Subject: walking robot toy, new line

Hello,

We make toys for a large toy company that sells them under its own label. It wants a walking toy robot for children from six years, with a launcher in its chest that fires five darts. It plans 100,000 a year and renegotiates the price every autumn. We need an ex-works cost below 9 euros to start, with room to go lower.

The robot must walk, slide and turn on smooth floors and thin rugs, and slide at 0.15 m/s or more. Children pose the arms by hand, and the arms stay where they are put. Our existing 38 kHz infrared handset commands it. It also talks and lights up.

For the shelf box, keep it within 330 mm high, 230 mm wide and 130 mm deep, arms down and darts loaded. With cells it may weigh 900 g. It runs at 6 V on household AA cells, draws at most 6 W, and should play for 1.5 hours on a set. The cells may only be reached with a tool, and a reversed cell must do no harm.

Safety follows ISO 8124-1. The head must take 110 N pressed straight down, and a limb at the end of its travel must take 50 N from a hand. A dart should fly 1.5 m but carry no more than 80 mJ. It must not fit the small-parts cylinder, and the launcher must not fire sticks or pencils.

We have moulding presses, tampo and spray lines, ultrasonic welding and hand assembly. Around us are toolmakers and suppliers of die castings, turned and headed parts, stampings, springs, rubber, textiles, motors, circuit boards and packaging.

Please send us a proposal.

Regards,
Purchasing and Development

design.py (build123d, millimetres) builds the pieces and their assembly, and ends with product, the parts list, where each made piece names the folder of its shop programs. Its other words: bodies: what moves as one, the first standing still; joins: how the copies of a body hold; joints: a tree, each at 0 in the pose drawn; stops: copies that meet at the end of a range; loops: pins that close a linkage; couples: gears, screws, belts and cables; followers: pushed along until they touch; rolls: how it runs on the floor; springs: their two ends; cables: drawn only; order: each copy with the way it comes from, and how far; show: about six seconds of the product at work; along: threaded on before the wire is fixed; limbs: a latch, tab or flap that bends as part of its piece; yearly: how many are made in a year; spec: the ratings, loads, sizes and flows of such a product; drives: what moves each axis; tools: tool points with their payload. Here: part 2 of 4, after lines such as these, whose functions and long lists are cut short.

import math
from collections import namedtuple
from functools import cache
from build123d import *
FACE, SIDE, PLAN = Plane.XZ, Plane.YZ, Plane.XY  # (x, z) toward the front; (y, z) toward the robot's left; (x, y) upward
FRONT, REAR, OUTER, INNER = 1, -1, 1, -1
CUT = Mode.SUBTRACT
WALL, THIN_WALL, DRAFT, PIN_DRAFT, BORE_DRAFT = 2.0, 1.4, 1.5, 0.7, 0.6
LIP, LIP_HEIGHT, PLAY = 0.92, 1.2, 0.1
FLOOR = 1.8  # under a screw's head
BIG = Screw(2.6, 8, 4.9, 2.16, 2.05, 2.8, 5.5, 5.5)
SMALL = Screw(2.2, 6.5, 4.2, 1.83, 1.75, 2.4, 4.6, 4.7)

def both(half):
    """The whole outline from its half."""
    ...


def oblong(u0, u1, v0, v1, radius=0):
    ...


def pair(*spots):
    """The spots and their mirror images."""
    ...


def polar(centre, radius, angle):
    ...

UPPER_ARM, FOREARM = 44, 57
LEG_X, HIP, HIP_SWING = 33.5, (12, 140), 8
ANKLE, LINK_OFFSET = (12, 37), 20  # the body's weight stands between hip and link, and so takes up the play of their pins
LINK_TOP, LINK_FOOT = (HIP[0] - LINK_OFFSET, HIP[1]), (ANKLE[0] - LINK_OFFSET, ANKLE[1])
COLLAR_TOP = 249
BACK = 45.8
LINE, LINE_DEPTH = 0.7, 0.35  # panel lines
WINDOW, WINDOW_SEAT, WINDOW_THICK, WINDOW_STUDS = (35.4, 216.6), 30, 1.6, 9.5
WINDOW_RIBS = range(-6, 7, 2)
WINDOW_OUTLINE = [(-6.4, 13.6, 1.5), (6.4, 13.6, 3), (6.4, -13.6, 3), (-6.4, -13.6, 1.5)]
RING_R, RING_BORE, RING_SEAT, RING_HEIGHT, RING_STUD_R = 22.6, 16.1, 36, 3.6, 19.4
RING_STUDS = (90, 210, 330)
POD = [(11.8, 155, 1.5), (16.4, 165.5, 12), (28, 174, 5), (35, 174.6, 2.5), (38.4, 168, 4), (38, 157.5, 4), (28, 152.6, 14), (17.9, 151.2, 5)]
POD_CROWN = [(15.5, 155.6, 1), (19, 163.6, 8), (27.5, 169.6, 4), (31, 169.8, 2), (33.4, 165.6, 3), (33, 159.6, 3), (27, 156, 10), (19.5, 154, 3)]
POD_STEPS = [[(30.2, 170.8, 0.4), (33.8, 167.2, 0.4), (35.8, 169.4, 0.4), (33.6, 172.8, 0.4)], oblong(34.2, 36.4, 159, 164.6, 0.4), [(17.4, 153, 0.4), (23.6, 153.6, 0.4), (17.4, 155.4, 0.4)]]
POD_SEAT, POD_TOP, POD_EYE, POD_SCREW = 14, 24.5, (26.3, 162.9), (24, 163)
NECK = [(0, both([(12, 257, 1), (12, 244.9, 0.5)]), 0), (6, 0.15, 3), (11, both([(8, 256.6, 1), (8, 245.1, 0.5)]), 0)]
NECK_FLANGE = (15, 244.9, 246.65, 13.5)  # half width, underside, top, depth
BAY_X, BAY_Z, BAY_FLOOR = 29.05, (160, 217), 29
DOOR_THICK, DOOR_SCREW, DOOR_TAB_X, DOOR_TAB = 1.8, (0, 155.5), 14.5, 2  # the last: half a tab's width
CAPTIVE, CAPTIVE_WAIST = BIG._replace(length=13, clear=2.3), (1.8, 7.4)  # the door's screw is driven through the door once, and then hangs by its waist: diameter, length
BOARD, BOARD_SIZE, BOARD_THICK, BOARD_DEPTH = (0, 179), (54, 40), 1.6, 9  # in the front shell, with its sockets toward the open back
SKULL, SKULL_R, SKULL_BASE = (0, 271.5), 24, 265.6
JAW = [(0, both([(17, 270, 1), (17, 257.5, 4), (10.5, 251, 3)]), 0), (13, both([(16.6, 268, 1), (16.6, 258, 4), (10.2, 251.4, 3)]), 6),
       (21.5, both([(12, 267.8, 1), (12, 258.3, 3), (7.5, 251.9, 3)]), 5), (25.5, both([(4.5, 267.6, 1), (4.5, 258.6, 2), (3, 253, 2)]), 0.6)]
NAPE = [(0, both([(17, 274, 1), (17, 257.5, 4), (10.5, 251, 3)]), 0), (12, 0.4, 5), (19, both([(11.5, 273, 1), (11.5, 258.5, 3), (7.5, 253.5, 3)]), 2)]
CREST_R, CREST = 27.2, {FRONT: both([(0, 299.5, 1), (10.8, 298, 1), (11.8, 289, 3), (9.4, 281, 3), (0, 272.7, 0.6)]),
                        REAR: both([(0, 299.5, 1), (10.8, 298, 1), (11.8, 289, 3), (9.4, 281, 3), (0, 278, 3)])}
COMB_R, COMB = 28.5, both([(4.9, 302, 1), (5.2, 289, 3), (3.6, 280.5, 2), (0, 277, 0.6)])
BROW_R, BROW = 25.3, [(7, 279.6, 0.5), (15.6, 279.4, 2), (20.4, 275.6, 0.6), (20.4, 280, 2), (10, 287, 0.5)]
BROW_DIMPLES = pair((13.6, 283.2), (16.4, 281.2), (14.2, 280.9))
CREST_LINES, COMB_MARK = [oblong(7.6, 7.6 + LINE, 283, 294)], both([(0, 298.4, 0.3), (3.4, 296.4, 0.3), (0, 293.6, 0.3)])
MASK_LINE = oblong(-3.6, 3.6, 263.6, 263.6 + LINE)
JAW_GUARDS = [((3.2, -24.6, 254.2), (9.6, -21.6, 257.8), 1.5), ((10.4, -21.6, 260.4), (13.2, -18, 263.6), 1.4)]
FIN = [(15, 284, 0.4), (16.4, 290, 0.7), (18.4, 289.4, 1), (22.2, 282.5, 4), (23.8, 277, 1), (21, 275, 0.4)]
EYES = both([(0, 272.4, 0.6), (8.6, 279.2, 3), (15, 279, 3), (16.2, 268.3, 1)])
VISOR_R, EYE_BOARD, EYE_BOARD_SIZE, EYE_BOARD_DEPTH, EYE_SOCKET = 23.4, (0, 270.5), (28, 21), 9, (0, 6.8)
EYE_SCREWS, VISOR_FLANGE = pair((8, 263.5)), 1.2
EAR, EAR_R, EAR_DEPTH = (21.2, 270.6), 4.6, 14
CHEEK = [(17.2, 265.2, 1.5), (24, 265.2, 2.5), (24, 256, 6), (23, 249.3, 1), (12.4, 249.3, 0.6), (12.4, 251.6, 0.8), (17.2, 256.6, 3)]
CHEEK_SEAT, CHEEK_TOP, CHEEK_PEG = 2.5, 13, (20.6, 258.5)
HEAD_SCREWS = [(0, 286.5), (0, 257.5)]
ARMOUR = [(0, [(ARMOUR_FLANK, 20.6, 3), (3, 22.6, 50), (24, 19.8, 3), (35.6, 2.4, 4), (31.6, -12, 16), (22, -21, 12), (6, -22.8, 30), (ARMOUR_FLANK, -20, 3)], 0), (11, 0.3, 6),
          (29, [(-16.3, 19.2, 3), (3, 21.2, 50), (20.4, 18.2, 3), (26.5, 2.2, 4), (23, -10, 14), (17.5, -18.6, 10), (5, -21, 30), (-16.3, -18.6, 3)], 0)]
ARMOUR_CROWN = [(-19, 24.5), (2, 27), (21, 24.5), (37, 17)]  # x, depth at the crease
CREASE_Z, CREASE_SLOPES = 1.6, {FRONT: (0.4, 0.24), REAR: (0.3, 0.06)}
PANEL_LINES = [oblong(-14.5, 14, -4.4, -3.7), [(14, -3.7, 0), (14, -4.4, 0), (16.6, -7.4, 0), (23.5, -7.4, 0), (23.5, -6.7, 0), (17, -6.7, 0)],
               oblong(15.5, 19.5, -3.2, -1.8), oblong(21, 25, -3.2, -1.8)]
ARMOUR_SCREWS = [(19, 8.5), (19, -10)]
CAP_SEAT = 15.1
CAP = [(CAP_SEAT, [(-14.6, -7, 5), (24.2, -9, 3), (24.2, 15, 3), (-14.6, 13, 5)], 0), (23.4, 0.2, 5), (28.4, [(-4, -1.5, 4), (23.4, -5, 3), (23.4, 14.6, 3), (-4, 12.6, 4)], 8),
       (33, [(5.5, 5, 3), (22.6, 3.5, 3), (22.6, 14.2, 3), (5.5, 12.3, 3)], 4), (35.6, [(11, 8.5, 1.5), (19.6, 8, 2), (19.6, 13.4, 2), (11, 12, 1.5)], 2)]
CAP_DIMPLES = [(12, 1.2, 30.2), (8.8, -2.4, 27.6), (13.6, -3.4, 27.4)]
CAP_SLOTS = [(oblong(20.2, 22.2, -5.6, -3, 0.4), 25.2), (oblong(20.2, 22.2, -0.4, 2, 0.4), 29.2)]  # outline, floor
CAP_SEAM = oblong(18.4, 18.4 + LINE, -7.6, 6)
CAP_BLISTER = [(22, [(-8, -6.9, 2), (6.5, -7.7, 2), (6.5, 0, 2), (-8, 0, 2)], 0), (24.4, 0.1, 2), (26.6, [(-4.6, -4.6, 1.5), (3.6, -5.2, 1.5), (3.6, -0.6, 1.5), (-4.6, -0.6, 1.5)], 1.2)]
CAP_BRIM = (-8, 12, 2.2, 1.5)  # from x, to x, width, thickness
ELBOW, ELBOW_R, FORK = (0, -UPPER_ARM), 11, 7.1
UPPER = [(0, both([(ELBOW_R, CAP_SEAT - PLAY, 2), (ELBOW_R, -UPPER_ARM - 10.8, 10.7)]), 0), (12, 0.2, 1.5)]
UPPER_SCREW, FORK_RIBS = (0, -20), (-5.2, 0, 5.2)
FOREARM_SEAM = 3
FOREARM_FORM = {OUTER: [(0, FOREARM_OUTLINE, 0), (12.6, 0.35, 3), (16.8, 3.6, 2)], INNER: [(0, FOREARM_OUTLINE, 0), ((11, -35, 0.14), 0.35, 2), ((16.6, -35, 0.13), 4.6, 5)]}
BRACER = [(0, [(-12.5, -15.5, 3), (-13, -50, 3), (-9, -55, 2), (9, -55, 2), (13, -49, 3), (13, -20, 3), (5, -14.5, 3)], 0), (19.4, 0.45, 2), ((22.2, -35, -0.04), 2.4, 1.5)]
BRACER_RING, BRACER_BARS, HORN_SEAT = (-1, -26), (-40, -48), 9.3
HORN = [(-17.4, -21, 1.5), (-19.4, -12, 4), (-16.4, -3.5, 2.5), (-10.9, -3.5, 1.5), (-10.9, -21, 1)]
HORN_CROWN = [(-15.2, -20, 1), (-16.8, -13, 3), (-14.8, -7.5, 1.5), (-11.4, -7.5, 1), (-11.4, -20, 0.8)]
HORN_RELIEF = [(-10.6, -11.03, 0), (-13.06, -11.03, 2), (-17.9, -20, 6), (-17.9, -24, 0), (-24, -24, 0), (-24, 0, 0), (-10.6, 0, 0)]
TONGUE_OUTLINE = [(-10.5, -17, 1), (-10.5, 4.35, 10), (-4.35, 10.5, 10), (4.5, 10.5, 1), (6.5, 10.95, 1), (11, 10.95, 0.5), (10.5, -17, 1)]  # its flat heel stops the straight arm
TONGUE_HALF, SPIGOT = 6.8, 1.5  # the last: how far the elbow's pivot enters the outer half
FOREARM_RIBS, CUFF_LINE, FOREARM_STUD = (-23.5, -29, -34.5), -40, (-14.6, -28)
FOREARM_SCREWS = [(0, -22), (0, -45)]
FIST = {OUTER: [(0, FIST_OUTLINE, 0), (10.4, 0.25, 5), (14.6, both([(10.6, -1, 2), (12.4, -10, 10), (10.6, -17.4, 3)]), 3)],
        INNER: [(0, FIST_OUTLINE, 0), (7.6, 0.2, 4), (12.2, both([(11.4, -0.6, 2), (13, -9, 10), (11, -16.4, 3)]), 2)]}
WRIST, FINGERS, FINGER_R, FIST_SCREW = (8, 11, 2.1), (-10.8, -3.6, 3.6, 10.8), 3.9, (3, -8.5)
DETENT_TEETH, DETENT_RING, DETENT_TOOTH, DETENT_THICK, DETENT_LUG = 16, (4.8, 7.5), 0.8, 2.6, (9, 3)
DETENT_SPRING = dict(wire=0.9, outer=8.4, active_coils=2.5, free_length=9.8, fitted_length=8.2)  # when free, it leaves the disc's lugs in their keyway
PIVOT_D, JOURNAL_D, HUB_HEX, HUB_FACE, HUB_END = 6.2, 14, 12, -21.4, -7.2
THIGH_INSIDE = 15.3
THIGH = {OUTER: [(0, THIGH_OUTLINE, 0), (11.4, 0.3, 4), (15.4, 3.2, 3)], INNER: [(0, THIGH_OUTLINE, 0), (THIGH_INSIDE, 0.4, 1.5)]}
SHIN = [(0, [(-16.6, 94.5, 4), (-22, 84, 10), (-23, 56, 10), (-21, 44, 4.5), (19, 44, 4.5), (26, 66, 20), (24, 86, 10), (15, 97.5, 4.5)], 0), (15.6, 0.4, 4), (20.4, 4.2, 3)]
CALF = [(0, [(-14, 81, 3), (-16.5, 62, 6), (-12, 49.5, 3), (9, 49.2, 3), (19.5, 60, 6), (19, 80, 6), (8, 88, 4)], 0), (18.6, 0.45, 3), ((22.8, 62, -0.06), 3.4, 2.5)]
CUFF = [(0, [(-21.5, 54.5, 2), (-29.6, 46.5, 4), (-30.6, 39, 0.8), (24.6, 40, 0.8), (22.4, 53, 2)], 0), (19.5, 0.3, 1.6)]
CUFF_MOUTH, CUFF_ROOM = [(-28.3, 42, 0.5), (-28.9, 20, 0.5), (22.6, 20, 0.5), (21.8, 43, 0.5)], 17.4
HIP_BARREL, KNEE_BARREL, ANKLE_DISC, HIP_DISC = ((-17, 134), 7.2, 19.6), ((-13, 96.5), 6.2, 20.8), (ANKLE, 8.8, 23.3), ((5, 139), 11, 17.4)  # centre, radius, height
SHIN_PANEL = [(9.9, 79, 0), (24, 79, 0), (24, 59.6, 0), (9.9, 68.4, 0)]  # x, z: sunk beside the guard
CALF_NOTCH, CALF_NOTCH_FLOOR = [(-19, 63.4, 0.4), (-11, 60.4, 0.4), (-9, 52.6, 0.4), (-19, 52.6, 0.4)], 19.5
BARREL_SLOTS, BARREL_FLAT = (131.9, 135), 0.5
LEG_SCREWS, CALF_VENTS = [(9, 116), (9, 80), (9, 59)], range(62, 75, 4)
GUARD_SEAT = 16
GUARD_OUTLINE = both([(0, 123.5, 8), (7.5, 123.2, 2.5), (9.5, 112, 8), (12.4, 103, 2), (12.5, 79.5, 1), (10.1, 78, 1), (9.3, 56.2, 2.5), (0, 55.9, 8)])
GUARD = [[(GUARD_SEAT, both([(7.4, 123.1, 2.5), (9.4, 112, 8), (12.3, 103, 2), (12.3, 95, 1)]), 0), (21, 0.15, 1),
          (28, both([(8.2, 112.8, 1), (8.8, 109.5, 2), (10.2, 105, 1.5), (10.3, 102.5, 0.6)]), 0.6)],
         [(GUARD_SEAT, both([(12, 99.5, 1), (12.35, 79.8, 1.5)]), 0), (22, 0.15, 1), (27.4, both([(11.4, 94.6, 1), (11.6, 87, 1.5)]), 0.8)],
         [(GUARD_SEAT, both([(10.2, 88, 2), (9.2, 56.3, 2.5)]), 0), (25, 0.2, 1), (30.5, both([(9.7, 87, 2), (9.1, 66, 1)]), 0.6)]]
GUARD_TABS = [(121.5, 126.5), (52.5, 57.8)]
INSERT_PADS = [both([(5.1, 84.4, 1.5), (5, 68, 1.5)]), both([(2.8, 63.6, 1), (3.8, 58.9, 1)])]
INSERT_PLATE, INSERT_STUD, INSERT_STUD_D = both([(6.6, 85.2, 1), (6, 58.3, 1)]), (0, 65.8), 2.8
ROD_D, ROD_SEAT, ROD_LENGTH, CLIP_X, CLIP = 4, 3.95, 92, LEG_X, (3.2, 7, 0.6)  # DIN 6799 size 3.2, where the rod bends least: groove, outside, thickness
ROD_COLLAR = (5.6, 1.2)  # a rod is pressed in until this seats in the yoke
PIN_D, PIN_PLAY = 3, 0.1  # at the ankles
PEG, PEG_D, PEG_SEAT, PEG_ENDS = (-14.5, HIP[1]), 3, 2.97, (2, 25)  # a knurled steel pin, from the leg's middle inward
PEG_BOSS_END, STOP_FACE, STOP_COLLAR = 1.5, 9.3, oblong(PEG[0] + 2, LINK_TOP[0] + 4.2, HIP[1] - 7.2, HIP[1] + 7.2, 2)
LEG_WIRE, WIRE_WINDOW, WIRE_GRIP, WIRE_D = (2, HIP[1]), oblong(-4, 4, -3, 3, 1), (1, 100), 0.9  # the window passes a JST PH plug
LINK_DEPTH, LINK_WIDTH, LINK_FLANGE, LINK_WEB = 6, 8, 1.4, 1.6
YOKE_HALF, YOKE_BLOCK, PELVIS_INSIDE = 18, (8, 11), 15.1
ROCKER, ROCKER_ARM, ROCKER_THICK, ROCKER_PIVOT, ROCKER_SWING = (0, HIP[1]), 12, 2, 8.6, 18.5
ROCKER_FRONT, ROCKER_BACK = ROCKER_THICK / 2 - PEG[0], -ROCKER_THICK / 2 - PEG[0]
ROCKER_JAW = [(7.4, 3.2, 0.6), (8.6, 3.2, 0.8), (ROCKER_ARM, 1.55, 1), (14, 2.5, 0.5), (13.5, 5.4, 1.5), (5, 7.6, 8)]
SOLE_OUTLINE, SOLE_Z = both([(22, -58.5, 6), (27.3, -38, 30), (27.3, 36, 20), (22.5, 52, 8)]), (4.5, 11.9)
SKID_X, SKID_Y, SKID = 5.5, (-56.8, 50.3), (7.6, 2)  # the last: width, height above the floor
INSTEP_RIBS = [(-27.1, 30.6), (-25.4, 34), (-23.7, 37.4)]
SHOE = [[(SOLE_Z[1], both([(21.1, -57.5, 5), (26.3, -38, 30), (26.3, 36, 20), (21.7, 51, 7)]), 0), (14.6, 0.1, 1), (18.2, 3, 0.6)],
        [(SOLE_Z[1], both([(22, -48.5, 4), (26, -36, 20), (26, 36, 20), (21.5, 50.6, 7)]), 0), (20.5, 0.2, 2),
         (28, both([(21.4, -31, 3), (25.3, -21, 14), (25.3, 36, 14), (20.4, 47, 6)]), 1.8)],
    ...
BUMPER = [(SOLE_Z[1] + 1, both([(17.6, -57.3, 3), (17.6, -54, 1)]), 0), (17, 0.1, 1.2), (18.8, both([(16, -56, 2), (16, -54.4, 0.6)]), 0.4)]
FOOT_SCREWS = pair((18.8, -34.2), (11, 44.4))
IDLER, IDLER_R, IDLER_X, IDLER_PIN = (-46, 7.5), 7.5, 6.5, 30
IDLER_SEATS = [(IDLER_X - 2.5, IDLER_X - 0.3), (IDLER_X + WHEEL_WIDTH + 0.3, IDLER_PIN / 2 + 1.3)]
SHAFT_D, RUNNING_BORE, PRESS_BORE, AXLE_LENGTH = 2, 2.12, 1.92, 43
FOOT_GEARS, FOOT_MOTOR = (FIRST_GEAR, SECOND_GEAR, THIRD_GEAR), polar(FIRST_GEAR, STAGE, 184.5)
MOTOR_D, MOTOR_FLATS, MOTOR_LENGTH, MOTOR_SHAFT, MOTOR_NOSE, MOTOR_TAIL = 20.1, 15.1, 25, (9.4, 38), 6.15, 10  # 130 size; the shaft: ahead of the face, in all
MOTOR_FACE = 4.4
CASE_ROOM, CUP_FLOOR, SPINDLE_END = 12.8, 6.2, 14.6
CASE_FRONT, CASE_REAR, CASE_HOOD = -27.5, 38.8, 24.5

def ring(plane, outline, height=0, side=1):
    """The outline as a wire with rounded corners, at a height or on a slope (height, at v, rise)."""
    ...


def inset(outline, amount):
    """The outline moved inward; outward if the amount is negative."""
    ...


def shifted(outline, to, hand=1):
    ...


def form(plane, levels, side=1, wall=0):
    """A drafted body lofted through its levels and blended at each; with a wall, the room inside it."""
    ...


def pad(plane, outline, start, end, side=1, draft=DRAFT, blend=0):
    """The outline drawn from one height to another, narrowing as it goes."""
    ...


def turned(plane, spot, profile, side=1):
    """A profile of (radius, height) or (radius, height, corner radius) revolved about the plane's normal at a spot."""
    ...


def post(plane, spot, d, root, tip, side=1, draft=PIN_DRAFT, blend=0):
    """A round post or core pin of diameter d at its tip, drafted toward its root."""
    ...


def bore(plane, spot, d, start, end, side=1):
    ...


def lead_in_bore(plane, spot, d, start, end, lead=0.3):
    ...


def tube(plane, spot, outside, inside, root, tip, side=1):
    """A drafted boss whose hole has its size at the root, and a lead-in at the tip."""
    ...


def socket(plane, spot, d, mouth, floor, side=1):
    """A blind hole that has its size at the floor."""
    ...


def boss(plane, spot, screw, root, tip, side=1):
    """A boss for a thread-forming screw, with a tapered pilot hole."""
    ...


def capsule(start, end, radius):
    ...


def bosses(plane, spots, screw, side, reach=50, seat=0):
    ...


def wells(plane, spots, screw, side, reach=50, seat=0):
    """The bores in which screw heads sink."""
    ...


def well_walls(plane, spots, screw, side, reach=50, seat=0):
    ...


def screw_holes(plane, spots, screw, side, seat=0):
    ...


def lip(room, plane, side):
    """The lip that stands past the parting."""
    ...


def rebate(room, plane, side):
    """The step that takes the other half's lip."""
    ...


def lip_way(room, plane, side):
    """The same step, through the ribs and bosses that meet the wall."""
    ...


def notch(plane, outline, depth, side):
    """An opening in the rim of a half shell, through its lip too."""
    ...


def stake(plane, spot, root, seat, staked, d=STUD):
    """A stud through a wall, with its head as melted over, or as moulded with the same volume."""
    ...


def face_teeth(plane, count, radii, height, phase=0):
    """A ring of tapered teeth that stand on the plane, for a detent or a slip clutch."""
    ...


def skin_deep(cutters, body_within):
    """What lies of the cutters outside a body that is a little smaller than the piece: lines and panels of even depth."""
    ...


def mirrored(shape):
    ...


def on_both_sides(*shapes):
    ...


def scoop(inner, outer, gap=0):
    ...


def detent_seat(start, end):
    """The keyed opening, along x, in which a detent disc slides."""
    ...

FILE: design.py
def make_chest_window(staked=True):
    with BuildPart() as part:
        add(pad(FACE, WINDOW_OUTLINE, 0, WINDOW_THICK, draft=2, blend=0.5))
        add([pad(FACE, oblong(-5, 5, z - 0.35, z + 0.35), 0, 0.3, draft=0) for z in WINDOW_RIBS], mode=CUT)  # diffusing ribs
        add([stake(FACE, (0, way * WINDOW_STUDS), 0, -WALL, staked) for way in (-1, 1)])
    return part.part


def make_turret_ring(staked=True):
    with BuildPart() as part:
        add(turned(FACE, (0, 0), [(RING_BORE, 0), (RING_R, 0), (RING_R - 0.1, 1.5), (RING_R - 1.8, 2), (RING_R - 2.4, RING_HEIGHT - 0.5, 0.8), (RING_BORE + 0.3, RING_HEIGHT, 0.5)]))
        with PolarLocations(RING_R - 0.9, 4) as quarters:
            places = [FACE.location * place for place in quarters.locations]
        add([place * pad(PLAN, oblong(-1.2, 0.7, -2.6, 2.6, 0.4), 1, 2.9, draft=4) for place in places])
        add([place * Pos(0, way * 4.2) * pad(PLAN, oblong(-0.8, 2, -0.7, 0.7), 1, 3, draft=0) for place in places for way in (-1, 1)], mode=CUT)
        add([stake(FACE, polar((0, 0), RING_STUD_R, angle), 0, -WALL, staked) for angle in RING_STUDS])
    return part.part


POD_FORM = [(POD_SEAT, POD, 0), (POD_SEAT + 4, 0.15, 2), (POD_TOP, POD_CROWN, 1)]


@cache
def waist_pod_skin():
    with BuildPart() as skin:
        add(form(FACE, POD_FORM))
        add(skin_deep([pad(FACE, step, POD_SEAT + 3, POD_TOP + 1, draft=0) for step in POD_STEPS], form(FACE, POD_FORM, wall=0.4)), mode=CUT)
        add(turned(FACE, POD_EYE, [(0, POD_TOP - 1), (5.3, POD_TOP - 1), (5, POD_TOP + 0.6), (3.9, POD_TOP + 0.6), (3.6, POD_TOP + 1.6, 0.5), (0, POD_TOP + 1.6)]))
        add(Pos(POD_EYE[0], 0, POD_EYE[1]) * Rot(0, -40, 0) * pad(FACE, oblong(-2.4, 2.4, -0.6, 0.6), POD_TOP + 1, POD_TOP + 2, draft=0), mode=CUT)
    return skin.part


def make_waist_pod_left():
    with BuildPart() as part:
        add(waist_pod_skin())
        with BuildPart(mode=CUT):
            add(form(FACE, POD_FORM, wall=THIN_WALL))
            add(bosses(FACE, [POD_SCREW], BIG, FRONT, POD_TOP, POD_SEAT), mode=CUT)
    return part.part


def make_waist_pod_right():
    return mirrored(make_waist_pod_left())


def make_battery_door():
    inside = BACK - DOOR_THICK
    with BuildPart() as part:
        add(pad(FACE, oblong(-BAY_X + PLAY, BAY_X - PLAY, BAY_Z[0] + PLAY, BAY_Z[1] - PLAY, 1), inside, BACK, REAR))
        add(pad(FACE, shifted(oblong(-4, 4, -3.5, 8, 2.9), DOOR_SCREW), inside, BACK, REAR))
        wing = scoop(BAY_X, BAY_X + 2, 0.25) & pad(FACE, oblong(BAY_X + 0.2, BAY_X + 1.75, *BAY_Z), inside, BAY_FLOOR, REAR, PIN_DRAFT)
        add(on_both_sides(wing, pad(FACE, oblong(BAY_X - 1, BAY_X + 1.75, wing.bounding_box().min.Z, wing.bounding_box().max.Z), inside, BACK, REAR)))  # these close the finger notches
        add([pad(FACE, oblong(x - DOOR_TAB, x + DOOR_TAB, BAY_Z[1] - 2.4, BAY_Z[1] + 1.8), inside - 0.2, inside - 1.7, REAR, 0) for x in (-DOOR_TAB_X, DOOR_TAB_X)])
        add([pad(FACE, oblong(x - DOOR_TAB, x + DOOR_TAB, BAY_Z[1] - 2.4, BAY_Z[1] - 0.3), inside, inside - 0.2, REAR, 0) for x in (-DOOR_TAB_X, DOOR_TAB_X)])
        add([pad(FACE, oblong(-26, 26, z - 0.6, z + 0.6), inside, inside - 0.45, REAR, 0) for z in (BAY_Z[0] + 12, BAY_Z[1] - 12)])  # these keep the cells in their bay
        add([pad(FACE, oblong(-12, 12, z - 0.6, z + 0.6, 0.5), BACK - 0.4, BACK, REAR, 0) for z in (BAY_Z[0] + 5, BAY_Z[0] + 8, BAY_Z[0] + 11)], mode=CUT)
        add(bore(FACE, DOOR_SCREW, CAPTIVE.clear, inside, BACK, REAR), mode=CUT)
    return part.part


# ---------------------------------------------------------------- head


def dome(radius, outline, side):
    """The part of a sphere about the skull's centre that lies within an outline."""
    ball = Solid.make_sphere(radius, Plane((SKULL[0], 0, SKULL[1]), x_dir=(0, side, 0), z_dir=(1, 0, 0)))
    return ball & pad(FACE, outline, 0, radius + 1, side, 1)


def helmet_form(side, wall=0):
    depth, blend = (EAR_DEPTH, 0.3) if side == FRONT else (9, 3.6)
    with BuildPart() as body:
        add(dome(SKULL_R - wall, oblong(-30, 30, SKULL_BASE + wall, 305), side))
        add([form(FACE, JAW if side == FRONT else NAPE, side, wall), form(FACE, NECK, side, wall)])
        add(dome(CREST_R - wall, inset(CREST[side], wall), side))
        add([post(FACE, spot, 2 * (EAR_R - wall), 0, depth - wall, side, 1, max(blend - wall, 0)) for spot in pair(EAR)])
    return body.part


@cache
def helmet_skin(side):
    half, low, high, depth = NECK_FLANGE
    with BuildPart() as skin:
        add(helmet_form(side))
        add(dome(COMB_R, COMB if side == FRONT else shifted(COMB, (0, 3)), side))
        add(on_both_sides(pad(FACE, FIN, 0, 7, side, 2)))
        add(pad(FACE, oblong(-half, half, low, high), 0, depth, side, 0.7))
        if side == FRONT:
            add(on_both_sides(dome(BROW_R, BROW, side)))
            add([post(FACE, spot, 2 * EAR_R - 0.4, SKULL_R, EAR_DEPTH) for spot in pair(EAR)], mode=CUT)  # seats for the temple studs
            add(on_both_sides(pad(FACE, [(15, 266.5, 0), (23.4, 266.5, 0), (22.8, COLLAR_TOP, 1), (11, COLLAR_TOP, 0)], 0, CHEEK_SEAT, draft=0)))  # these stand on the collar
            add(pad(FACE, both([(3.3, 260.6, 0.4), (3.6, 256.4, 0.4)]), 24.8, 27, draft=0), mode=CUT)  # mouth
            add(form(FACE, [(19, both([(2.9, 259.6, 0.5), (2.9, 252, 0.5)]), 0), (25.8, 0.2, 0), (27.2, both([(2.1, 258, 0.4), (2.1, 252.8, 0.4)]), 0)]))  # chin
            add(on_both_sides(*(capsule(*guard) for guard in JAW_GUARDS)))
            add(pad(FACE, MASK_LINE, JAW[-1][0] - LINE_DEPTH, 27, draft=0), mode=CUT)
            for outlines, radius in ((CREST_LINES, CREST_R), ([COMB_MARK], COMB_R)):
                lines = skin_deep([pad(FACE, outline, 3, 30, draft=0) for outline in outlines], dome(radius - LINE_DEPTH, oblong(-14, 14, 275, 302), side))
                add(on_both_sides(*lines) if radius == CREST_R else lines, mode=CUT)
            add([bore(FACE, (x, z), 1.1, math.sqrt(BROW_R**2 - x**2 - (z - SKULL[1]) ** 2) - 0.7, BROW_R) for x, z in BROW_DIMPLES], mode=CUT)
        else:
            add(on_both_sides(pad(FACE, oblong(11, 16.4, COLLAR_TOP, 259, 0.5), 0, 5, side, PIN_DRAFT)))  # and so do these
            add(wells(FACE, HEAD_SCREWS, SMALL, REAR), mode=CUT)
    return skin.part


def neck_opening(side):
    return notch(FACE, oblong(-8, 8, 243, 249), 6, side)


def make_helmet_front():
    room = helmet_form(FRONT, WALL)
    with BuildPart() as part:
        add(helmet_skin(FRONT))
        with BuildPart(mode=CUT):
            add([room, pad(FACE, oblong(-14.4, 14.4, 263, 272), 1.5, 12.4, draft=0.7)])
            add(bosses(FACE, HEAD_SCREWS, SMALL, FRONT) + bosses(FACE, EYE_SCREWS, BIG, FRONT, seat=EYE_BOARD_DEPTH + BOARD_THICK + VISOR_FLANGE), mode=CUT)
        add(lip(room, FACE, FRONT))
        add(neck_opening(FRONT) + [pad(FACE, EYES, 8, 24.5, draft=0.7)], mode=CUT)
        add([bore(FACE, spot, 2.65, EAR_DEPTH - 3, EAR_DEPTH + 1) for spot in pair(EAR)] + [bore(FACE, spot, 2.05, -1, CHEEK_SEAT + 1) for spot in pair(CHEEK_PEG)], mode=CUT)
    return part.part


def make_helmet_rear():
    room = helmet_form(REAR, WALL)
    with BuildPart() as part:
        add(helmet_skin(REAR))
        with BuildPart(mode=CUT):
            add([room, rebate(room, FACE, REAR)])
            add(well_walls(FACE, HEAD_SCREWS, SMALL, REAR), mode=CUT)
        add(neck_opening(REAR) + screw_holes(FACE, HEAD_SCREWS, SMALL, REAR), mode=CUT)
    return part.part


@cache
def visor_skin():
    seat = EYE_BOARD_DEPTH + BOARD_THICK
    with BuildPart() as skin:
        add(Solid.make_sphere(VISOR_R, Plane((SKULL[0], 0, SKULL[1]), x_dir=(0, 1, 0), z_dir=(1, 0, 0))) & pad(FACE, inset(EYES, 0.15), seat, 25, draft=0.7))
        add(pad(FACE, oblong(-11.2, 11.2, 260.8, 269, 1.5), seat, seat + VISOR_FLANGE, draft=0))
    return skin.part


def make_visor():
    with BuildPart() as part:
        add(visor_skin())
        with BuildPart(mode=CUT):
            add(Solid.make_sphere(VISOR_R - THIN_WALL, Plane((SKULL[0], 0, SKULL[1]), x_dir=(0, 1, 0), z_dir=(1, 0, 0))))
            add(pad(FACE, oblong(-25, 25, 269.8, 290), 5, 25, draft=0.7), mode=Mode.INTERSECT)
        add([bore(FACE, spot, BIG.clear, 5, 15) for spot in EYE_SCREWS], mode=CUT)
    return part.part


CHEEK_FORM = [(CHEEK_SEAT, CHEEK, 0), (CHEEK_TOP, 0.3, 0.6)]


@cache
def cheek_trim_skin():
    drop = shifted([(-2.6, 5.8, 2.4), (2.6, 5.8, 2.4), (2.4, -1.5, 5), (-0.6, -7.2, 0.9), (-2.5, -1.5, 5)], CHEEK_PEG)
    with BuildPart() as skin:
        add([form(FACE, CHEEK_FORM), pad(FACE, drop, CHEEK_TOP - 0.5, CHEEK_TOP + 1.6, draft=6)])
        add(form(FACE, [(CHEEK_TOP + 1.7, inset(drop, 0.8), 0), (CHEEK_TOP + 0.4, 0.6, 0)]), mode=CUT)
    return skin.part


def make_cheek_trim_left():
    with BuildPart() as part:
        add(cheek_trim_skin())
        add(form(FACE, CHEEK_FORM, wall=1.1), mode=CUT)
        add([post(FACE, CHEEK_PEG, 2.2, CHEEK_TOP - 0.5, CHEEK_SEAT), post(FACE, CHEEK_PEG, 2, CHEEK_SEAT, 0.2, draft=0, blend=0.3)])
    return part.part


def make_cheek_trim_right():
    return mirrored(make_cheek_trim_left())


def make_temple_stud():
    with BuildPart() as part:
        add(turned(FACE, (0, 0), [(0, -2.6), (1, -2.6), (1.3, -2.3), (1.3, 0), (EAR_R - 0.3, 0), (EAR_R - 0.4, 1.1, 0.5), (2.4, 1.6), (2, 2.6, 0.9), (0, 2.6)]))
    return part.part


# ---------------------------------------------------------------- arms

FOREARM_PLANE = SIDE.offset(FOREARM_SEAM)
DISC_AT_SHOULDER, DISC_AT_ELBOW, ELBOW_SEAT = HUB_FACE - DETENT_TOOTH, PLAY - FORK, FORK + 1
ELBOW_SPRING_SEAT = DISC_AT_ELBOW + DETENT_THICK + DETENT_SPRING["fitted_length"]


def armour_crown(side, sink=0):
    """The armour's two crowned facets, which meet in a crease."""
    above, below = CREASE_SLOPES[side]
    sections = [[(0, 30, 0), (-side * (d - sink - above * (30 - CREASE_Z)), 30, 0), (-side * (d - sink), CREASE_Z, 2), (-side * (d - sink - below * (30 + CREASE_Z)), -30, 0),
                 (0, -30, 0)] for _, d in ARMOUR_CROWN]
    return Solid.make_loft([ring(SIDE, section, x) for section, (x, _) in zip(sections, ARMOUR_CROWN)])


def armour_form(side, wall=0):
    return form(FACE, ARMOUR, side, wall) & armour_crown(side, 1.08 * wall)


@cache
def armour_skin(side):
    with BuildPart() as skin:
        add(armour_form(side))
        with BuildPart(mode=CUT):
            add([pad(FACE, line, 10, 30, side, 0) for line in PANEL_LINES])
            add(armour_crown(side, 0.45), mode=CUT)
        if side == REAR:
            add(wells(FACE, ARMOUR_SCREWS, BIG, REAR), mode=CUT)
    return skin.part


def armour(side):
    room = armour_form(side, WALL)
    start, end, _, thick = CAP_BRIM
    with BuildPart() as part:
        add(armour_skin(side))
        with BuildPart(mode=CUT):
            add([room] + ([rebate(room, FACE, side)] if side == REAR else []))
            add((bosses if side == FRONT else well_walls)(FACE, ARMOUR_SCREWS, BIG, side), mode=CUT)
            add(form(FACE, [(28, oblong(start - 0.3, end + 0.3, CAP_SEAT + thick - 0.2, CAP_SEAT + thick + 1.9), 0), (5, 0.3, 0)], side), mode=CUT)  # over the cap's brim
        if side == FRONT:
            add(lip(room, FACE, side))
        else:
            add(screw_holes(FACE, ARMOUR_SCREWS, BIG, REAR), mode=CUT)
        add(pad(PLAN, inset(CAP[0][1], -PLAY), CAP_SEAT, 26, draft=0), mode=CUT)
        add([pad(PLAN, both([(12.1, ELBOW_R + PLAY, 1), (12.25, 0, 0), (12.1, -ELBOW_R - PLAY, 1)]), -25, -16, draft=0), bore(SIDE, (0, 0), JOURNAL_D + 0.1, -18, -14)], mode=CUT)
    return part.part


@cache
def make_armour_front_left():
    return armour(FRONT)


@cache
def make_armour_rear_left():
    return armour(REAR)


def make_armour_front_right():
    return mirrored(make_armour_front_left())


def make_armour_rear_right():
    return mirrored(make_armour_rear_left())


@cache
def shoulder_cap_skin():
    start, end, width, thick = CAP_BRIM
    with BuildPart() as skin:
        add(form(PLAN, CAP))
        add(pad(PLAN, oblong(start, end, -8.2 - width, 14 + width, 1), CAP_SEAT, CAP_SEAT + thick, draft=0))
        add(skin_deep([pad(PLAN, CAP_SEAM, 23.6, 37, draft=0)], form(PLAN, CAP, wall=LINE_DEPTH)), mode=CUT)
        add(form(PLAN, CAP_BLISTER))
        add([post(PLAN, (x, y), 1.8, 40, z) for x, y, z in CAP_DIMPLES] + [pad(PLAN, slot, 37, floor, draft=0.7) for slot, floor in CAP_SLOTS], mode=CUT)
    return skin.part


@cache
def make_shoulder_cap_left():
    with BuildPart() as part:
        add(shoulder_cap_skin())
        add(form(PLAN, CAP, wall=1.7), mode=CUT)
    return part.part


def make_shoulder_cap_right():
    return mirrored(make_shoulder_cap_left())


def hexagon(across):
    return [(*polar((0, 0), across / math.sqrt(3), 60 * k), 0.5) for k in range(6)]


@cache
def upper_arm_skin(side):
    with BuildPart() as skin:
        add(form(SIDE, UPPER, side))
        with BuildPart(mode=CUT):  # a seam round the arm
            add(form(SIDE, [(13, oblong(-13, 13, -29.5, -28.5), 0), (0, 0.13, 0)], side))
            add(form(SIDE, UPPER, side, 0.35), mode=CUT)
        if side == OUTER:
            add(wells(SIDE, [UPPER_SCREW], BIG, side) + wells(SIDE, [ELBOW], BIG, side, seat=ELBOW_SEAT), mode=CUT)
        else:
            add([pad(SIDE, hexagon(HUB_HEX + 0.25), 12, -HUB_END, side, 0.7), post(SIDE, ELBOW, 12, 13, 10, side, 10)], mode=CUT)
    return skin.part

def upper_arm(side):
    room = form(SIDE, UPPER, side, WALL)
    crotch = -UPPER_ARM + ELBOW_R
    with BuildPart() as part:
        add(upper_arm_skin(side))
        with BuildPart(mode=CUT):
            add([room] + ([rebate(room, SIDE, side)] if side == OUTER else []))
            add(form(SIDE, [(12, oblong(-13, 13, crotch - 0.15, crotch + 1.85), 0), (0, 0.15, 0)], side), mode=CUT)
            hub = post(SIDE, ELBOW, 2 * DETENT_RING[1] + 0.4 if side == INNER else PIVOT_D + 2, 13, 0, side, 0)
            ribs = [pad(SIDE, oblong(y - 1, y + 1, -UPPER_ARM - (side == OUTER) * 9.5, crotch + 7), 12, FORK + 0.25, side, 1) for y in FORK_RIBS]
            add([solid for rib in ribs for solid in (rib - hub).solids()], mode=CUT)  # these carry the load on the elbow's stops
            if side == OUTER:
                add(well_walls(SIDE, [UPPER_SCREW], BIG, side) + [post(SIDE, ELBOW, PIVOT_D + 5, 12, FORK, side)], mode=CUT)
            else:
                add(bosses(SIDE, [UPPER_SCREW], BIG, side) + [pad(SIDE, both([(5.4, 7.7, 1), (10.4, 3, 0.5), (10.4, -3, 0.5), (5.4, -7.7, 1)]), 12, -HUB_END - FLOOR, side)], mode=CUT)
                add(post(SIDE, ELBOW, 2 * DETENT_RING[1] + 0.6, 12, FORK + DETENT_TOOTH - PLAY, side), mode=CUT)
        if side == INNER:
            add(lip(room, SIDE, side))
        add(notch(SIDE, oblong(-15, 15, crotch - 30, crotch), FORK, side), mode=CUT)  # the fork
        if side == OUTER:
            add([lip_way(room, SIDE, side), *screw_holes(SIDE, [UPPER_SCREW], BIG, side), *screw_holes(SIDE, [ELBOW], BIG, side, ELBOW_SEAT)], mode=CUT)
            add(bore(SIDE, ELBOW, PIVOT_D + PLAY, FORK - 1, FORK + SPIGOT), mode=CUT)  # the pivot's socket
        else:
            base = -FORK - DETENT_TOOTH + PLAY
            add(face_teeth(Plane((base, *ELBOW), x_dir=(0, 0, 1), z_dir=(1, 0, 0)), DETENT_TEETH, DETENT_RING, DETENT_TOOTH, 180 / DETENT_TEETH))
            tip, r = FORK + SPIGOT, PIVOT_D / 2 - 0.03
            add(boss(SIDE, ELBOW, BIG._replace(boss=2 * r), base, tip))
            add(turned(SIDE, ELBOW, [(r - 0.4, tip), (r + 0.3, tip - 0.7), (r + 0.3, tip)]), mode=CUT)  # its nose finds the disc and the spring
            add(screw_holes(SIDE, [(0, 0)], BIG, side, -HUB_END - FLOOR), mode=CUT)
    return part.part


def make_upper_arm_outer():
    return upper_arm(OUTER)


def make_upper_arm_inner():
    return upper_arm(INNER)


def forearm_form(side, wall=0):
    tongue = [(0, TONGUE_OUTLINE, 0), (TONGUE_HALF - side * FOREARM_SEAM, 0.12, 0.5)]
    with BuildPart() as body:
        add([form(FOREARM_PLANE, levels, side, wall) for levels in [FOREARM_FORM[side], tongue] + ([BRACER] if side == OUTER else [])])
    return body.part


@cache
def forearm_skin(side):
    with BuildPart() as skin:
        add(forearm_form(side))
        if side == OUTER:
            add(form(FOREARM_PLANE, [(0, HORN, 0), (11, 0.12, 2), (13.8, HORN_CROWN, 1)]))
            add(turned(FOREARM_PLANE, BRACER_RING, [(0, 20.6), (8.6, 20.6), (8, 23.4, 0.8), (6.4, 23.4, 0.4), (6, 22.3), (3.6, 22.3), (3.2, 23.2, 0.5), (0, 23.2)]))
            add(post(FOREARM_PLANE, FOREARM_STUD, 5, 12.4, 18.2, blend=1.4))
            add([pad(FOREARM_PLANE, oblong(-8.5, 8.5, z - 2.6, z + 2.6, 1.2), 21.4, 23.7, draft=15) for z in BRACER_BARS])
        else:
            add([post(FOREARM_PLANE, (-17, z), 3.2, 0, 10.4, side, blend=1.2) for z in FOREARM_RIBS])
            add(wells(FOREARM_PLANE, FOREARM_SCREWS, BIG, side) + detent_seat(-TONGUE_HALF - 0.1, DETENT_THICK + 1 - TONGUE_HALF), mode=CUT)
        with BuildPart(mode=CUT):  # the cuff's line
            add(form(FOREARM_PLANE, [(18, oblong(-19, -13.6, CUFF_LINE - 0.55, CUFF_LINE + 0.55), 0), (0, 0.19, 0)], side))
            add(form(FOREARM_PLANE, FOREARM_FORM[side], side, 0.35), mode=CUT)
    return skin.part


def forearm(side):
    room = forearm_form(side, WALL)
    half_x, half_y, _ = WRIST
    with BuildPart() as part:
        add(forearm_skin(side))
        with BuildPart(mode=CUT):
            add([room] + ([rebate(room, FOREARM_PLANE, side)] if side == OUTER else []))
            add((bosses if side == OUTER else well_walls)(FOREARM_PLANE, FOREARM_SCREWS, BIG, side), mode=CUT)
            if side == OUTER:  # the pivot's bearing, with a cup for the spring
                cup = DETENT_SPRING["outer"] / 2 + 0.15
                add(turned(SIDE, (0, 0), [(0, TONGUE_HALF), (cup + 1.4, TONGUE_HALF), (cup + 1.3, FOREARM_SEAM), (cup + 0.1, FOREARM_SEAM), (cup, ELBOW_SPRING_SEAT), (0, ELBOW_SPRING_SEAT)]), mode=CUT)
        if side == OUTER:
            add(pad(FOREARM_PLANE, HORN_RELIEF, 0, HORN_SEAT, draft=0.6), mode=CUT)  # the horn stands clear of the fork
            add(lead_in_bore(SIDE, (0, 0), PIVOT_D + 0.2, ELBOW_SPRING_SEAT, TONGUE_HALF), mode=CUT)
        else:
            add(lip(room, FOREARM_PLANE, side))
            add(screw_holes(FOREARM_PLANE, FOREARM_SCREWS, BIG, side), mode=CUT)
        add(notch(FOREARM_PLANE, oblong(-half_y - 0.15, half_y + 0.15, -FOREARM - 1, -FOREARM + 3.5), half_x + PLAY, side), mode=CUT)
    return part.part


@cache
def make_forearm_outer_left():
    return forearm(OUTER)


@cache
def make_forearm_inner_left():
    return forearm(INNER)


def make_forearm_outer_right():
    return mirrored(make_forearm_outer_left())


def make_forearm_inner_right():
    return mirrored(make_forearm_inner_left())


def fist_form(side, wall=0):
    half_x, half_y, neck = WRIST
    with BuildPart() as body:
        add([form(SIDE, FIST[side], side, wall), form(SIDE, [(0, oblong(-half_y, half_y, -6, neck + 1.6 + 2 * wall, 0.5), 0), (half_x, 0.15, 0)], side, wall)])
    return body.part


@cache
def fist_skin(side):
    half_x, half_y, neck = WRIST
    with BuildPart() as skin:
        add(fist_form(side))
        add(pad(SIDE, oblong(-half_y - 1.8, half_y + 1.8, neck + 0.15, neck + 1.7), 0, half_x - 1.6, side, 0.7))  # wrist flange
        flank = FIST[side][1][0]
        add(form(SIDE, [(0, oblong(-15, 15, -3.4, -0.9, 0.8), 0), (flank - 1, 0.12, 0), (flank + 2.4, oblong(-12.9, 12.9, -3.2, -1.2, 0.6), 0)], side))  # cuff
        add([post(SIDE, (y, -21.4 + 0.08 * abs(y)), 2 * FINGER_R - 0.9, 0, 12.6 if side == OUTER else 8.4, side, blend=3.2) for y in FINGERS])
        with BuildPart():  # the studded plate on the thumb's side
            add(turned(FACE, (0, -14.5), [(0, 13), (5.8, 13), (5.4, 16.3), (3.8, 16.3), (3.5, 17.2, 0.4), (0, 17.2)]))
            add(pad(SIDE, oblong(-20, 0, -25, 0), 0, 10, side, 0), mode=Mode.INTERSECT)
        if side == OUTER:
            add(turned(SIDE, (0, -9), [(0, 13.4), (5.4, 13.4), (5, 15.4), (3.4, 15.4), (3.1, 16.3, 0.4), (0, 16.3)]))
        else:
            add([capsule((-8.2, 0.9 * y, -18.6), (-10.4, 0.85 * y, -15.6), 2.8) for y in FINGERS[2:]])  # finger tips
            add([capsule((-10, -9, -5), (-10.6, -8.2, -14.4), 3.6), capsule((-10.8, -7, -15.6), (-10.4, -2.6, -17.4), 3)])  # thumb
            add(wells(SIDE, [FIST_SCREW], SMALL, side), mode=CUT)
    return skin.part


def fist(side):
    room = fist_form(side, WALL)
    with BuildPart() as part:
        add(fist_skin(side))
        with BuildPart(mode=CUT):
            add([room] + ([rebate(room, SIDE, side)] if side == OUTER else []))
            add((bosses if side == OUTER else well_walls)(SIDE, [FIST_SCREW], SMALL, side), mode=CUT)
        if side == INNER:
            add(lip(room, SIDE, side))
            add(screw_holes(SIDE, [FIST_SCREW], SMALL, side) + [pad(SIDE, oblong(-12, 12, 0, 10), 0, 2, draft=0)], mode=CUT)
    return part.part


@cache
def make_fist_outer_left():
    return fist(OUTER)


@cache
def make_fist_inner_left():
    return fist(INNER)


def make_fist_outer_right():
    return mirrored(make_fist_outer_left())


def make_fist_inner_right():
    return mirrored(make_fist_inner_left())


HUB_STUB_END = HUB_FACE - DETENT_TOOTH - DETENT_THICK - DETENT_SPRING["fitted_length"]


def make_shoulder_hub():
    flange = HUB_FACE + 1.6
    with BuildPart() as part:
        add(turned(SIDE, (0, 0), [(0, HUB_STUB_END), (PIVOT_D / 2 - 0.03, HUB_STUB_END), (PIVOT_D / 2 + 0.14, HUB_FACE), (9.8, HUB_FACE), (9.8, flange),
                                  (JOURNAL_D / 2, flange), (JOURNAL_D / 2 - 0.1, -12.1), (0, -12.1)]))
        add(pad(SIDE, hexagon(HUB_HEX + 0.15), -12.1, HUB_END, draft=0.7))
        add(turned(SIDE, (0, 0), [(2.9, flange), (4.6, flange), (4.75, HUB_END), (2.75, HUB_END)]), mode=CUT)
        add(face_teeth(Plane((HUB_FACE, 0, 0), x_dir=(0, 0, 1), z_dir=(-1, 0, 0)), DETENT_TEETH, DETENT_RING, DETENT_TOOTH, 180 / DETENT_TEETH))
        add([socket(SIDE, (0, 0), BIG.pilot - 0.15, mouth, mouth + deep) for mouth, deep in ((HUB_END, -11), (HUB_STUB_END, 12))], mode=CUT)
    return part.part


def make_detent_disc():
    reach, width = DETENT_LUG
    with BuildPart() as part:
        with BuildSketch():
            Circle(DETENT_RING[1] + 0.15)
            Rectangle(2 * reach, width)
            Circle(PIVOT_D / 2 + 0.28, mode=CUT)
        extrude(amount=-DETENT_THICK)
        lug_edges = [edge for edge in part.edges().filter_by(Axis.X).group_by(Axis.Z)[0]]
        chamfer(lug_edges, 0.5)  # lead-ins for the keyway
        add(face_teeth(PLAN, DETENT_TEETH, DETENT_RING, DETENT_TOOTH))
    return part.part


def coil(wire, outer, fitted_length, **_):  # the room that a fitted spring takes
    with BuildPart() as part:
        with BuildSketch():
            Circle(outer / 2)
            Circle(outer / 2 - wire, mode=CUT)
        extrude(amount=fitted_length)
    return part.part


def make_detent_spring():
    return coil(**DETENT_SPRING)


# ---------------------------------------------------------------- legs


def leg_form(side, wall=0):
    with BuildPart() as body:
        add([form(SIDE, levels, side, wall) for levels in (THIGH[side], SHIN, CALF, CUFF)])
        for centre, radius, height in (KNEE_BARREL, ANKLE_DISC) + ((HIP_BARREL, HIP_DISC) if side == OUTER else ()):
            add(post(SIDE, centre, 2 * (radius - wall) - 0.5, 0, height - wall, side, blend=0 if wall else 1.2))
        if wall:  # the knee's hollow opens into the shin's
            add(pad(SIDE, shifted(oblong(-2.2, 2.2, -6.6, 0, 0.5), KNEE_BARREL[0]), 0, 16.4, side, PIN_DRAFT))
        if side == INNER:
            centre, radius, height = HIP_BARREL
            add(turned(SIDE, centre, [(0, 0), (radius - wall, 0), (radius - wall - 0.1, 5.2 - wall, 2.4 - wall), (0, 5.2 - wall)], side))
    return body.part


@cache
def leg_skin(side):
    with BuildPart() as skin:
        add(leg_form(side))
        for centre, radius, height in (KNEE_BARREL, ANKLE_DISC) + ((HIP_BARREL, HIP_DISC) if side == OUTER else ()):
            add(turned(SIDE, centre, [(radius * 0.45, height - 0.5), (radius * 0.62, height - 0.5), (radius * 0.66, height + 0.1), (radius * 0.41, height + 0.1)], side), mode=CUT)
        panel = pad(FACE, shifted(SHIN_PANEL, (0, 0), side), 17.6, 25, draft=0)
        add(skin_deep([panel], form(SIDE, SHIN, side, LINE_DEPTH)), mode=CUT)
        add(skin_deep([pad(SIDE, CALF_NOTCH, 24, CALF_NOTCH_FLOOR, side, 1)], form(SIDE, CALF, side, 0.9)), mode=CUT)
        (y, z), radius, height = HIP_BARREL
        add(pad(SIDE, oblong(y - radius - 1, y - radius + BARREL_FLAT, z - 5, z + 5), height + 1, 0, side, 0.55), mode=CUT)
        if side == OUTER:
            add([pad(SIDE, oblong(y - radius, y - radius + 1.3, low, low + 1.1), height + 1, 13.5, side, 0.7) for low in BARREL_SLOTS], mode=CUT)
        add([pad(SIDE, oblong(-10, 1, z - 0.6, z + 0.6, 0.5), 22.2 - 0.06 * (z - 62), 24, side, 0) for z in CALF_VENTS], mode=CUT)
        if side == OUTER:
            add(wells(SIDE, LEG_SCREWS, BIG, side), mode=CUT)
        else:
            mouth = [(PEG_SEAT / 2 - 0.1, THIGH_INSIDE - 0.4), (PEG_SEAT / 2 + 0.3, THIGH_INSIDE), (0, THIGH_INSIDE)]
            add(turned(SIDE, PEG, [(0, PEG_BOSS_END), (PEG_SEAT / 2 - 0.25, PEG_BOSS_END)] + mouth, side), mode=CUT)  # cored for the peg
    return skin.part


@cache
def leg(side):
    room, guide = leg_form(side, WALL), LINK_WIDTH / 2 + 0.3
    with BuildPart() as part:
        add(leg_skin(side))
        with BuildPart(mode=CUT):
            add([room] + ([rebate(room, SIDE, side)] if side == OUTER else []))
            add((well_walls if side == OUTER else bosses)(SIDE, LEG_SCREWS, BIG, side), mode=CUT)
            add(tube(SIDE, HIP, 7.6, ROD_D + PIN_PLAY, 16, 3 if side == OUTER else 0.15, side), mode=CUT)
            for way in (1, -1)[:1 + (side == OUTER)]:  # ribs that guide the link's upper eye
                y = LINK_TOP[0] + way * 3.3
                add(pad(SIDE, oblong(y - 0.75, y + 0.75, HIP[1] - 5, HIP[1] + 5), 16, guide, side, PIN_DRAFT), mode=CUT)
            if side == INNER:  # the peg's boss, the collar round the stop slot, and a rib that grips the wires
                y, z = WIRE_GRIP
                past_link = pad(SIDE, shifted(oblong(-5, 2.6, -5, 5), PEG), guide, PEG_BOSS_END, side, 0)
                add([post(SIDE, PEG, 6.7, 16, guide, side), post(SIDE, PEG, 6.6, guide, PEG_BOSS_END, side) & past_link, pad(SIDE, STOP_COLLAR, 16, STOP_FACE, side, 1)], mode=CUT)
                add(pad(SIDE, oblong(y - 3, y + 3, z - 0.8, z + 0.8), 16, 4, side, PIN_DRAFT) - pad(SIDE, oblong(y - WIRE_D / 2, y + WIRE_D / 2, z - 1, z + 1), 3, 7.1, side, 0), mode=CUT)
            for low, high in GUARD_TABS:  # behind the guard's tabs
                add(form(SIDE, [(24, oblong(-GUARD_SEAT - 0.15, -GUARD_SEAT + 1.7, low - 0.25, high + 0.25), 0), (0, 0.25, 0)], side), mode=CUT)
            add(form(SIDE, [(24, oblong(-GUARD_SEAT - 3.4, -GUARD_SEAT - 1.4, 51, 55.9), 0), (0, 0.25, 0)], side), mode=CUT)
        if side == INNER:
            add(lip(room, SIDE, side))
        add(notch(SIDE, CUFF_MOUTH, CUFF_ROOM, side) + [pad(FACE, inset(GUARD_OUTLINE, -0.05), GUARD_SEAT - 0.05, 35, draft=0)], mode=CUT)
        add(pad(FACE, inset(GUARD_OUTLINE, -0.05), GUARD_SEAT - 2.6, GUARD_SEAT, draft=0) & pad(SIDE, oblong(-20, 0, GUARD_TABS[1][1] + 1, GUARD_TABS[0][0] - 1), -2, 14, side, PIN_DRAFT), mode=CUT)
        add(tube(SIDE, ANKLE, 6.6, PIN_D + PIN_PLAY, ANKLE_DISC[2] - 1, CASE_ROOM + THIN_WALL + 0.3, side))
        if side == OUTER:
            add(screw_holes(SIDE, LEG_SCREWS, BIG, side), mode=CUT)
        else:
            add([bore(SIDE, HIP, ROD_D + PIN_PLAY + 0.04, 12.5, 17, side), pad(SIDE, shifted(WIRE_WINDOW, LEG_WIRE), 12, 17, side, 0)], mode=CUT)
            with BuildSketch(SIDE.offset(-THIGH_INSIDE - PLAY)):  # the link's rod passes here, and stops the swing
                SlotArc(Edge.make_three_point_arc(*(polar(HIP, LINK_OFFSET, 180 + way * HIP_SWING) for way in (-1, 0, 1))), ROD_D + 0.12)
            extrude(amount=THIGH_INSIDE - STOP_FACE + 2 * PLAY, taper=-BORE_DRAFT, mode=CUT)
    return part.part


@cache
def make_leg_outer_left():
    return leg(OUTER)


@cache
def make_leg_inner_left():
    with BuildPart() as part:
        add(leg(INNER))
        add(bore(SIDE, PEG, PEG_SEAT, PEG_BOSS_END, THIGH_INSIDE, INNER), mode=CUT)  # reamed after moulding
    return part.part


def make_leg_outer_right():
    return mirrored(make_leg_outer_left())


def make_leg_inner_right():
    return mirrored(make_leg_inner_left())


GUARD_WALL, INSERT_SEAT = 1.5, 25


@cache
def knee_guard_skin():
    with BuildPart() as skin:
        add([form(FACE, levels) for levels in GUARD])
        add([pad(FACE, oblong(-4.5, 4.5, low, high, 0.8), GUARD_SEAT, GUARD_SEAT + GUARD_WALL, draft=0) for low, high in GUARD_TABS])
    return skin.part


def make_knee_guard(staked=True):
    with BuildPart() as part:
        add(knee_guard_skin())
        with BuildPart(mode=CUT):
            add([form(FACE, levels, wall=GUARD_WALL) for levels in GUARD])
            add(post(FACE, INSERT_STUD, INSERT_STUD_D + 0.8, 31, INSERT_SEAT), mode=CUT)
        add([pad(FACE, inset(outline, -0.2), INSERT_SEAT - 1, 32, draft=0.7) for outline in INSERT_PADS], mode=CUT)
        add(pad(FACE, inset(INSERT_PLATE, -PLAY), INSERT_SEAT - THIN_WALL, INSERT_SEAT, draft=0), mode=CUT)
        add(stake(FACE, INSERT_STUD, INSERT_SEAT, INSERT_SEAT - THIN_WALL, staked, INSERT_STUD_D))
    return part.part


INSERT_TOPS = (31, (29.4, 63.6, 0.5))


@cache
def shin_insert_skin():
    with BuildPart() as skin:
        add(pad(FACE, INSERT_PLATE, INSERT_SEAT - THIN_WALL, INSERT_SEAT, draft=0))
        add([form(FACE, [(INSERT_SEAT, outline, 0), (top, 0.1, 0.4)]) for outline, top in zip(INSERT_PADS, INSERT_TOPS)])
    return skin.part


def make_shin_insert():
    with BuildPart() as part:
        add(shin_insert_skin())
        add([form(FACE, [(INSERT_SEAT - THIN_WALL, outline, 0), (top, 0.12, 0)], wall=1.2) for outline, top in zip(INSERT_PADS, INSERT_TOPS)], mode=CUT)
        add(bore(FACE, INSERT_STUD, INSERT_STUD_D + 0.15, 20, 26), mode=CUT)
    return part.part


def make_leg_link():
    """An I-section strut, with an eye for the link pin and one for the hip rod."""
    length, flange, eye = HIP[1] - ANKLE[1], (LINK_DEPTH - LINK_FLANGE) / 2, LINK_WIDTH / 2
    with BuildPart() as part:
        with BuildSketch(SIDE):
            with Locations((0, length / 2)):
                Rectangle(2 * flange, length)
        extrude(amount=LINK_WEB / 2, both=True)
        add([pad(SIDE, oblong(y - LINK_FLANGE / 2, y + LINK_FLANGE / 2, 0, length), 0, eye - 0.1, way, 1) for y in (-flange, flange) for way in (1, -1)])
        for z, d in ((0, PIN_D), (length, ROD_D)):
            add(turned(SIDE, (0, z), [(0, -eye), (d / 2 + 1.6, -eye), (d / 2 + 1.7, 0), (d / 2 + 1.6, eye), (0, eye)]))
            add(lead_in_bore(SIDE, (0, z), d + PIN_PLAY, -eye, eye), mode=CUT)
    return part.part


def make_hip_yoke(drilled=True):
    """Two oblong blocks for the rods, which sit in notches of the pelvis; a web ties them, and a nose keeps the rocker on its post."""
    (depth, height), (collar, thick), end, r = YOKE_BLOCK, ROD_COLLAR, YOKE_HALF, ROD_SEAT / 2
    with BuildPart() as part:
        for way in (1, -1):
            add([pad(SIDE, oblong(LINK_TOP[0], HIP[0], -1.2, 1.2), 0, 9, way, 0.7), pad(SIDE, oblong(2 * PLAY - ROCKER_BACK, LINK_TOP[0], -2, 2), 0, 7, way, 0.55)])
            for y in (HIP[0], LINK_TOP[0]):
                add(pad(SIDE, shifted(inset(oblong(-depth / 2, depth / 2, -height / 2, height / 2, 0.5), -0.14), (y, 0)), 0, end, way, 0.52))
                add(pad(SIDE, oblong(y - 0.9, y + 0.9, -height / 2 - 1.2, height / 2 + 1.2), 0, PELVIS_INSIDE, way, 0.52))  # shoulders, inside the pelvis
        for y in (HIP[0], LINK_TOP[0]):
            cored = [(0, -end), (r + 0.3, -end), (r - 0.1, 0.4 - end), (r - 0.3, 0), (r - 0.1, end - thick - 0.4), (r + 0.3, end - thick), (0, end - thick)]
            add(lead_in_bore(SIDE, (y, 0), ROD_SEAT, -end, end - thick) if drilled else turned(SIDE, (y, 0), cored), mode=CUT)
            add(bore(SIDE, (y, 0), collar + 0.2, end - thick, end), mode=CUT)
    return part.part


ROCKER_OUTLINE, ROCKER_BORE = both(ROCKER_JAW[::-1] + [(x, -z, r) for x, z, r in ROCKER_JAW]), ROCKER_PIVOT + PLAY


def make_rocker():
    """A steel plate with a fork at each end for the legs' pegs."""
    with BuildPart() as part:
        with BuildSketch():
            add(Face(ring(PLAN, ROCKER_OUTLINE)))
            Circle(ROCKER_BORE / 2, mode=CUT)
        extrude(amount=ROCKER_THICK)
    return part.part


def make_rocker_peg():
    return dowel(PEG_D, PEG_ENDS[1] - PEG_ENDS[0], Align.CENTER)


def make_hip_rod():
    groove, _, thick = CLIP
    with BuildPart() as part:
        Cylinder(ROD_D / 2, ROD_LENGTH)
        chamfer(part.edges().filter_by(GeomType.CIRCLE), 0.3)
        add(bore(PLAN, (0, 0), ROD_COLLAR[0], YOKE_HALF - ROD_COLLAR[1], YOKE_HALF))
        add([turned(PLAN, (0, 0), [(groove / 2, CLIP_X), (ROD_D, CLIP_X), (ROD_D, CLIP_X + thick + 0.05), (groove / 2, CLIP_X + thick + 0.05)], way) for way in (1, -1)], mode=CUT)
    return part.part


# ---------------------------------------------------------------- feet


def shoe_form(wall=0):
    with BuildPart() as body:
        add([form(PLAN, levels, wall=wall) for levels in SHOE])
    return body.part


@cache
def foot_cover_skin():
    with BuildPart() as skin:
        add(shoe_form())
        add(Pos(0, -0.7, 0.7) * form(PLAN, SHOE[2]) & pad(PLAN, oblong(-9.4, 9.4, -55, -27), 16.4, 30.2, draft=4))  # toe plate
        add(form(PLAN, BUMPER))
        for y, z in INSTEP_RIBS:
            add(pad(PLAN, oblong(-8, 8, y - 1.6, y + 2, 0.5), z - 3.4, z + 0.6, draft=3))
        add(pad(PLAN, oblong(-19, 19, -12.7, 0), 46, 30.7, draft=0.7), mode=CUT)  # the instep ends before the ankle
    return skin.part


def make_foot_cover():
    top = SOLE_Z[1]
    with BuildPart() as part:
        add(foot_cover_skin())
        with BuildPart(mode=CUT):
            add(shoe_form(WALL))
            add(bosses(PLAN, FOOT_SCREWS, BIG, 1, seat=top), mode=CUT)
            add(form(PLAN, [(45, oblong(-4, 4, -20.4, -18.6), 0), (CASE_HOOD + PLAY / 2, 0.25, 0)]), mode=CUT)  # holds the gear case down
        over_pin = [IDLER_SEATS[0], (IDLER_SEATS[1][0], IDLER_PIN / 2)]
        add(on_both_sides(*(form(PLAN, [((25.2, IDLER[0], 0.76), oblong(*seat, IDLER[0] - 1.15, IDLER[0] + 1.15), 0), (IDLER[1] + SHAFT_D / 2 + PLAY / 2, 0.2, 0)]) for seat in over_pin)))
        add(pad(PLAN, oblong(-14.75, 14.75, -17.4, 19.6, 1), 27, 46, draft=0.7), mode=CUT)
        shaft_end = MOTOR_FACE + MOTOR_SHAFT[0] - MOTOR_SHAFT[1]
        add(pad(PLAN, oblong(shaft_end - 0.6, shaft_end + 3, FOOT_MOTOR[0] - 2.5, FOOT_MOTOR[0] + 2.5), top, FOOT_MOTOR[1] + 2, draft=0.7), mode=CUT)  # clears the motor's shaft
    return part.part


SOLE = [(-SOLE_Z[1], SOLE_OUTLINE, 0), (-SOLE_Z[0], 0.3, 1.2)]


@cache
def sole_skin(hand):
    width, clear = SKID
    with BuildPart() as skin:
        add(form(PLAN, SOLE, -1))
        add([pad(PLAN, shifted(oblong(-width / 2, width / 2, y - 1.3, y + 1.3, 0.8), (SKID_X, 0), hand), SOLE_Z[0] + 1.2, clear, draft=2, blend=0.4) for y in SKID_Y])
        add(wells(PLAN, FOOT_SCREWS, BIG, -1, 0, -SOLE_Z[1]), mode=CUT)
    return skin.part
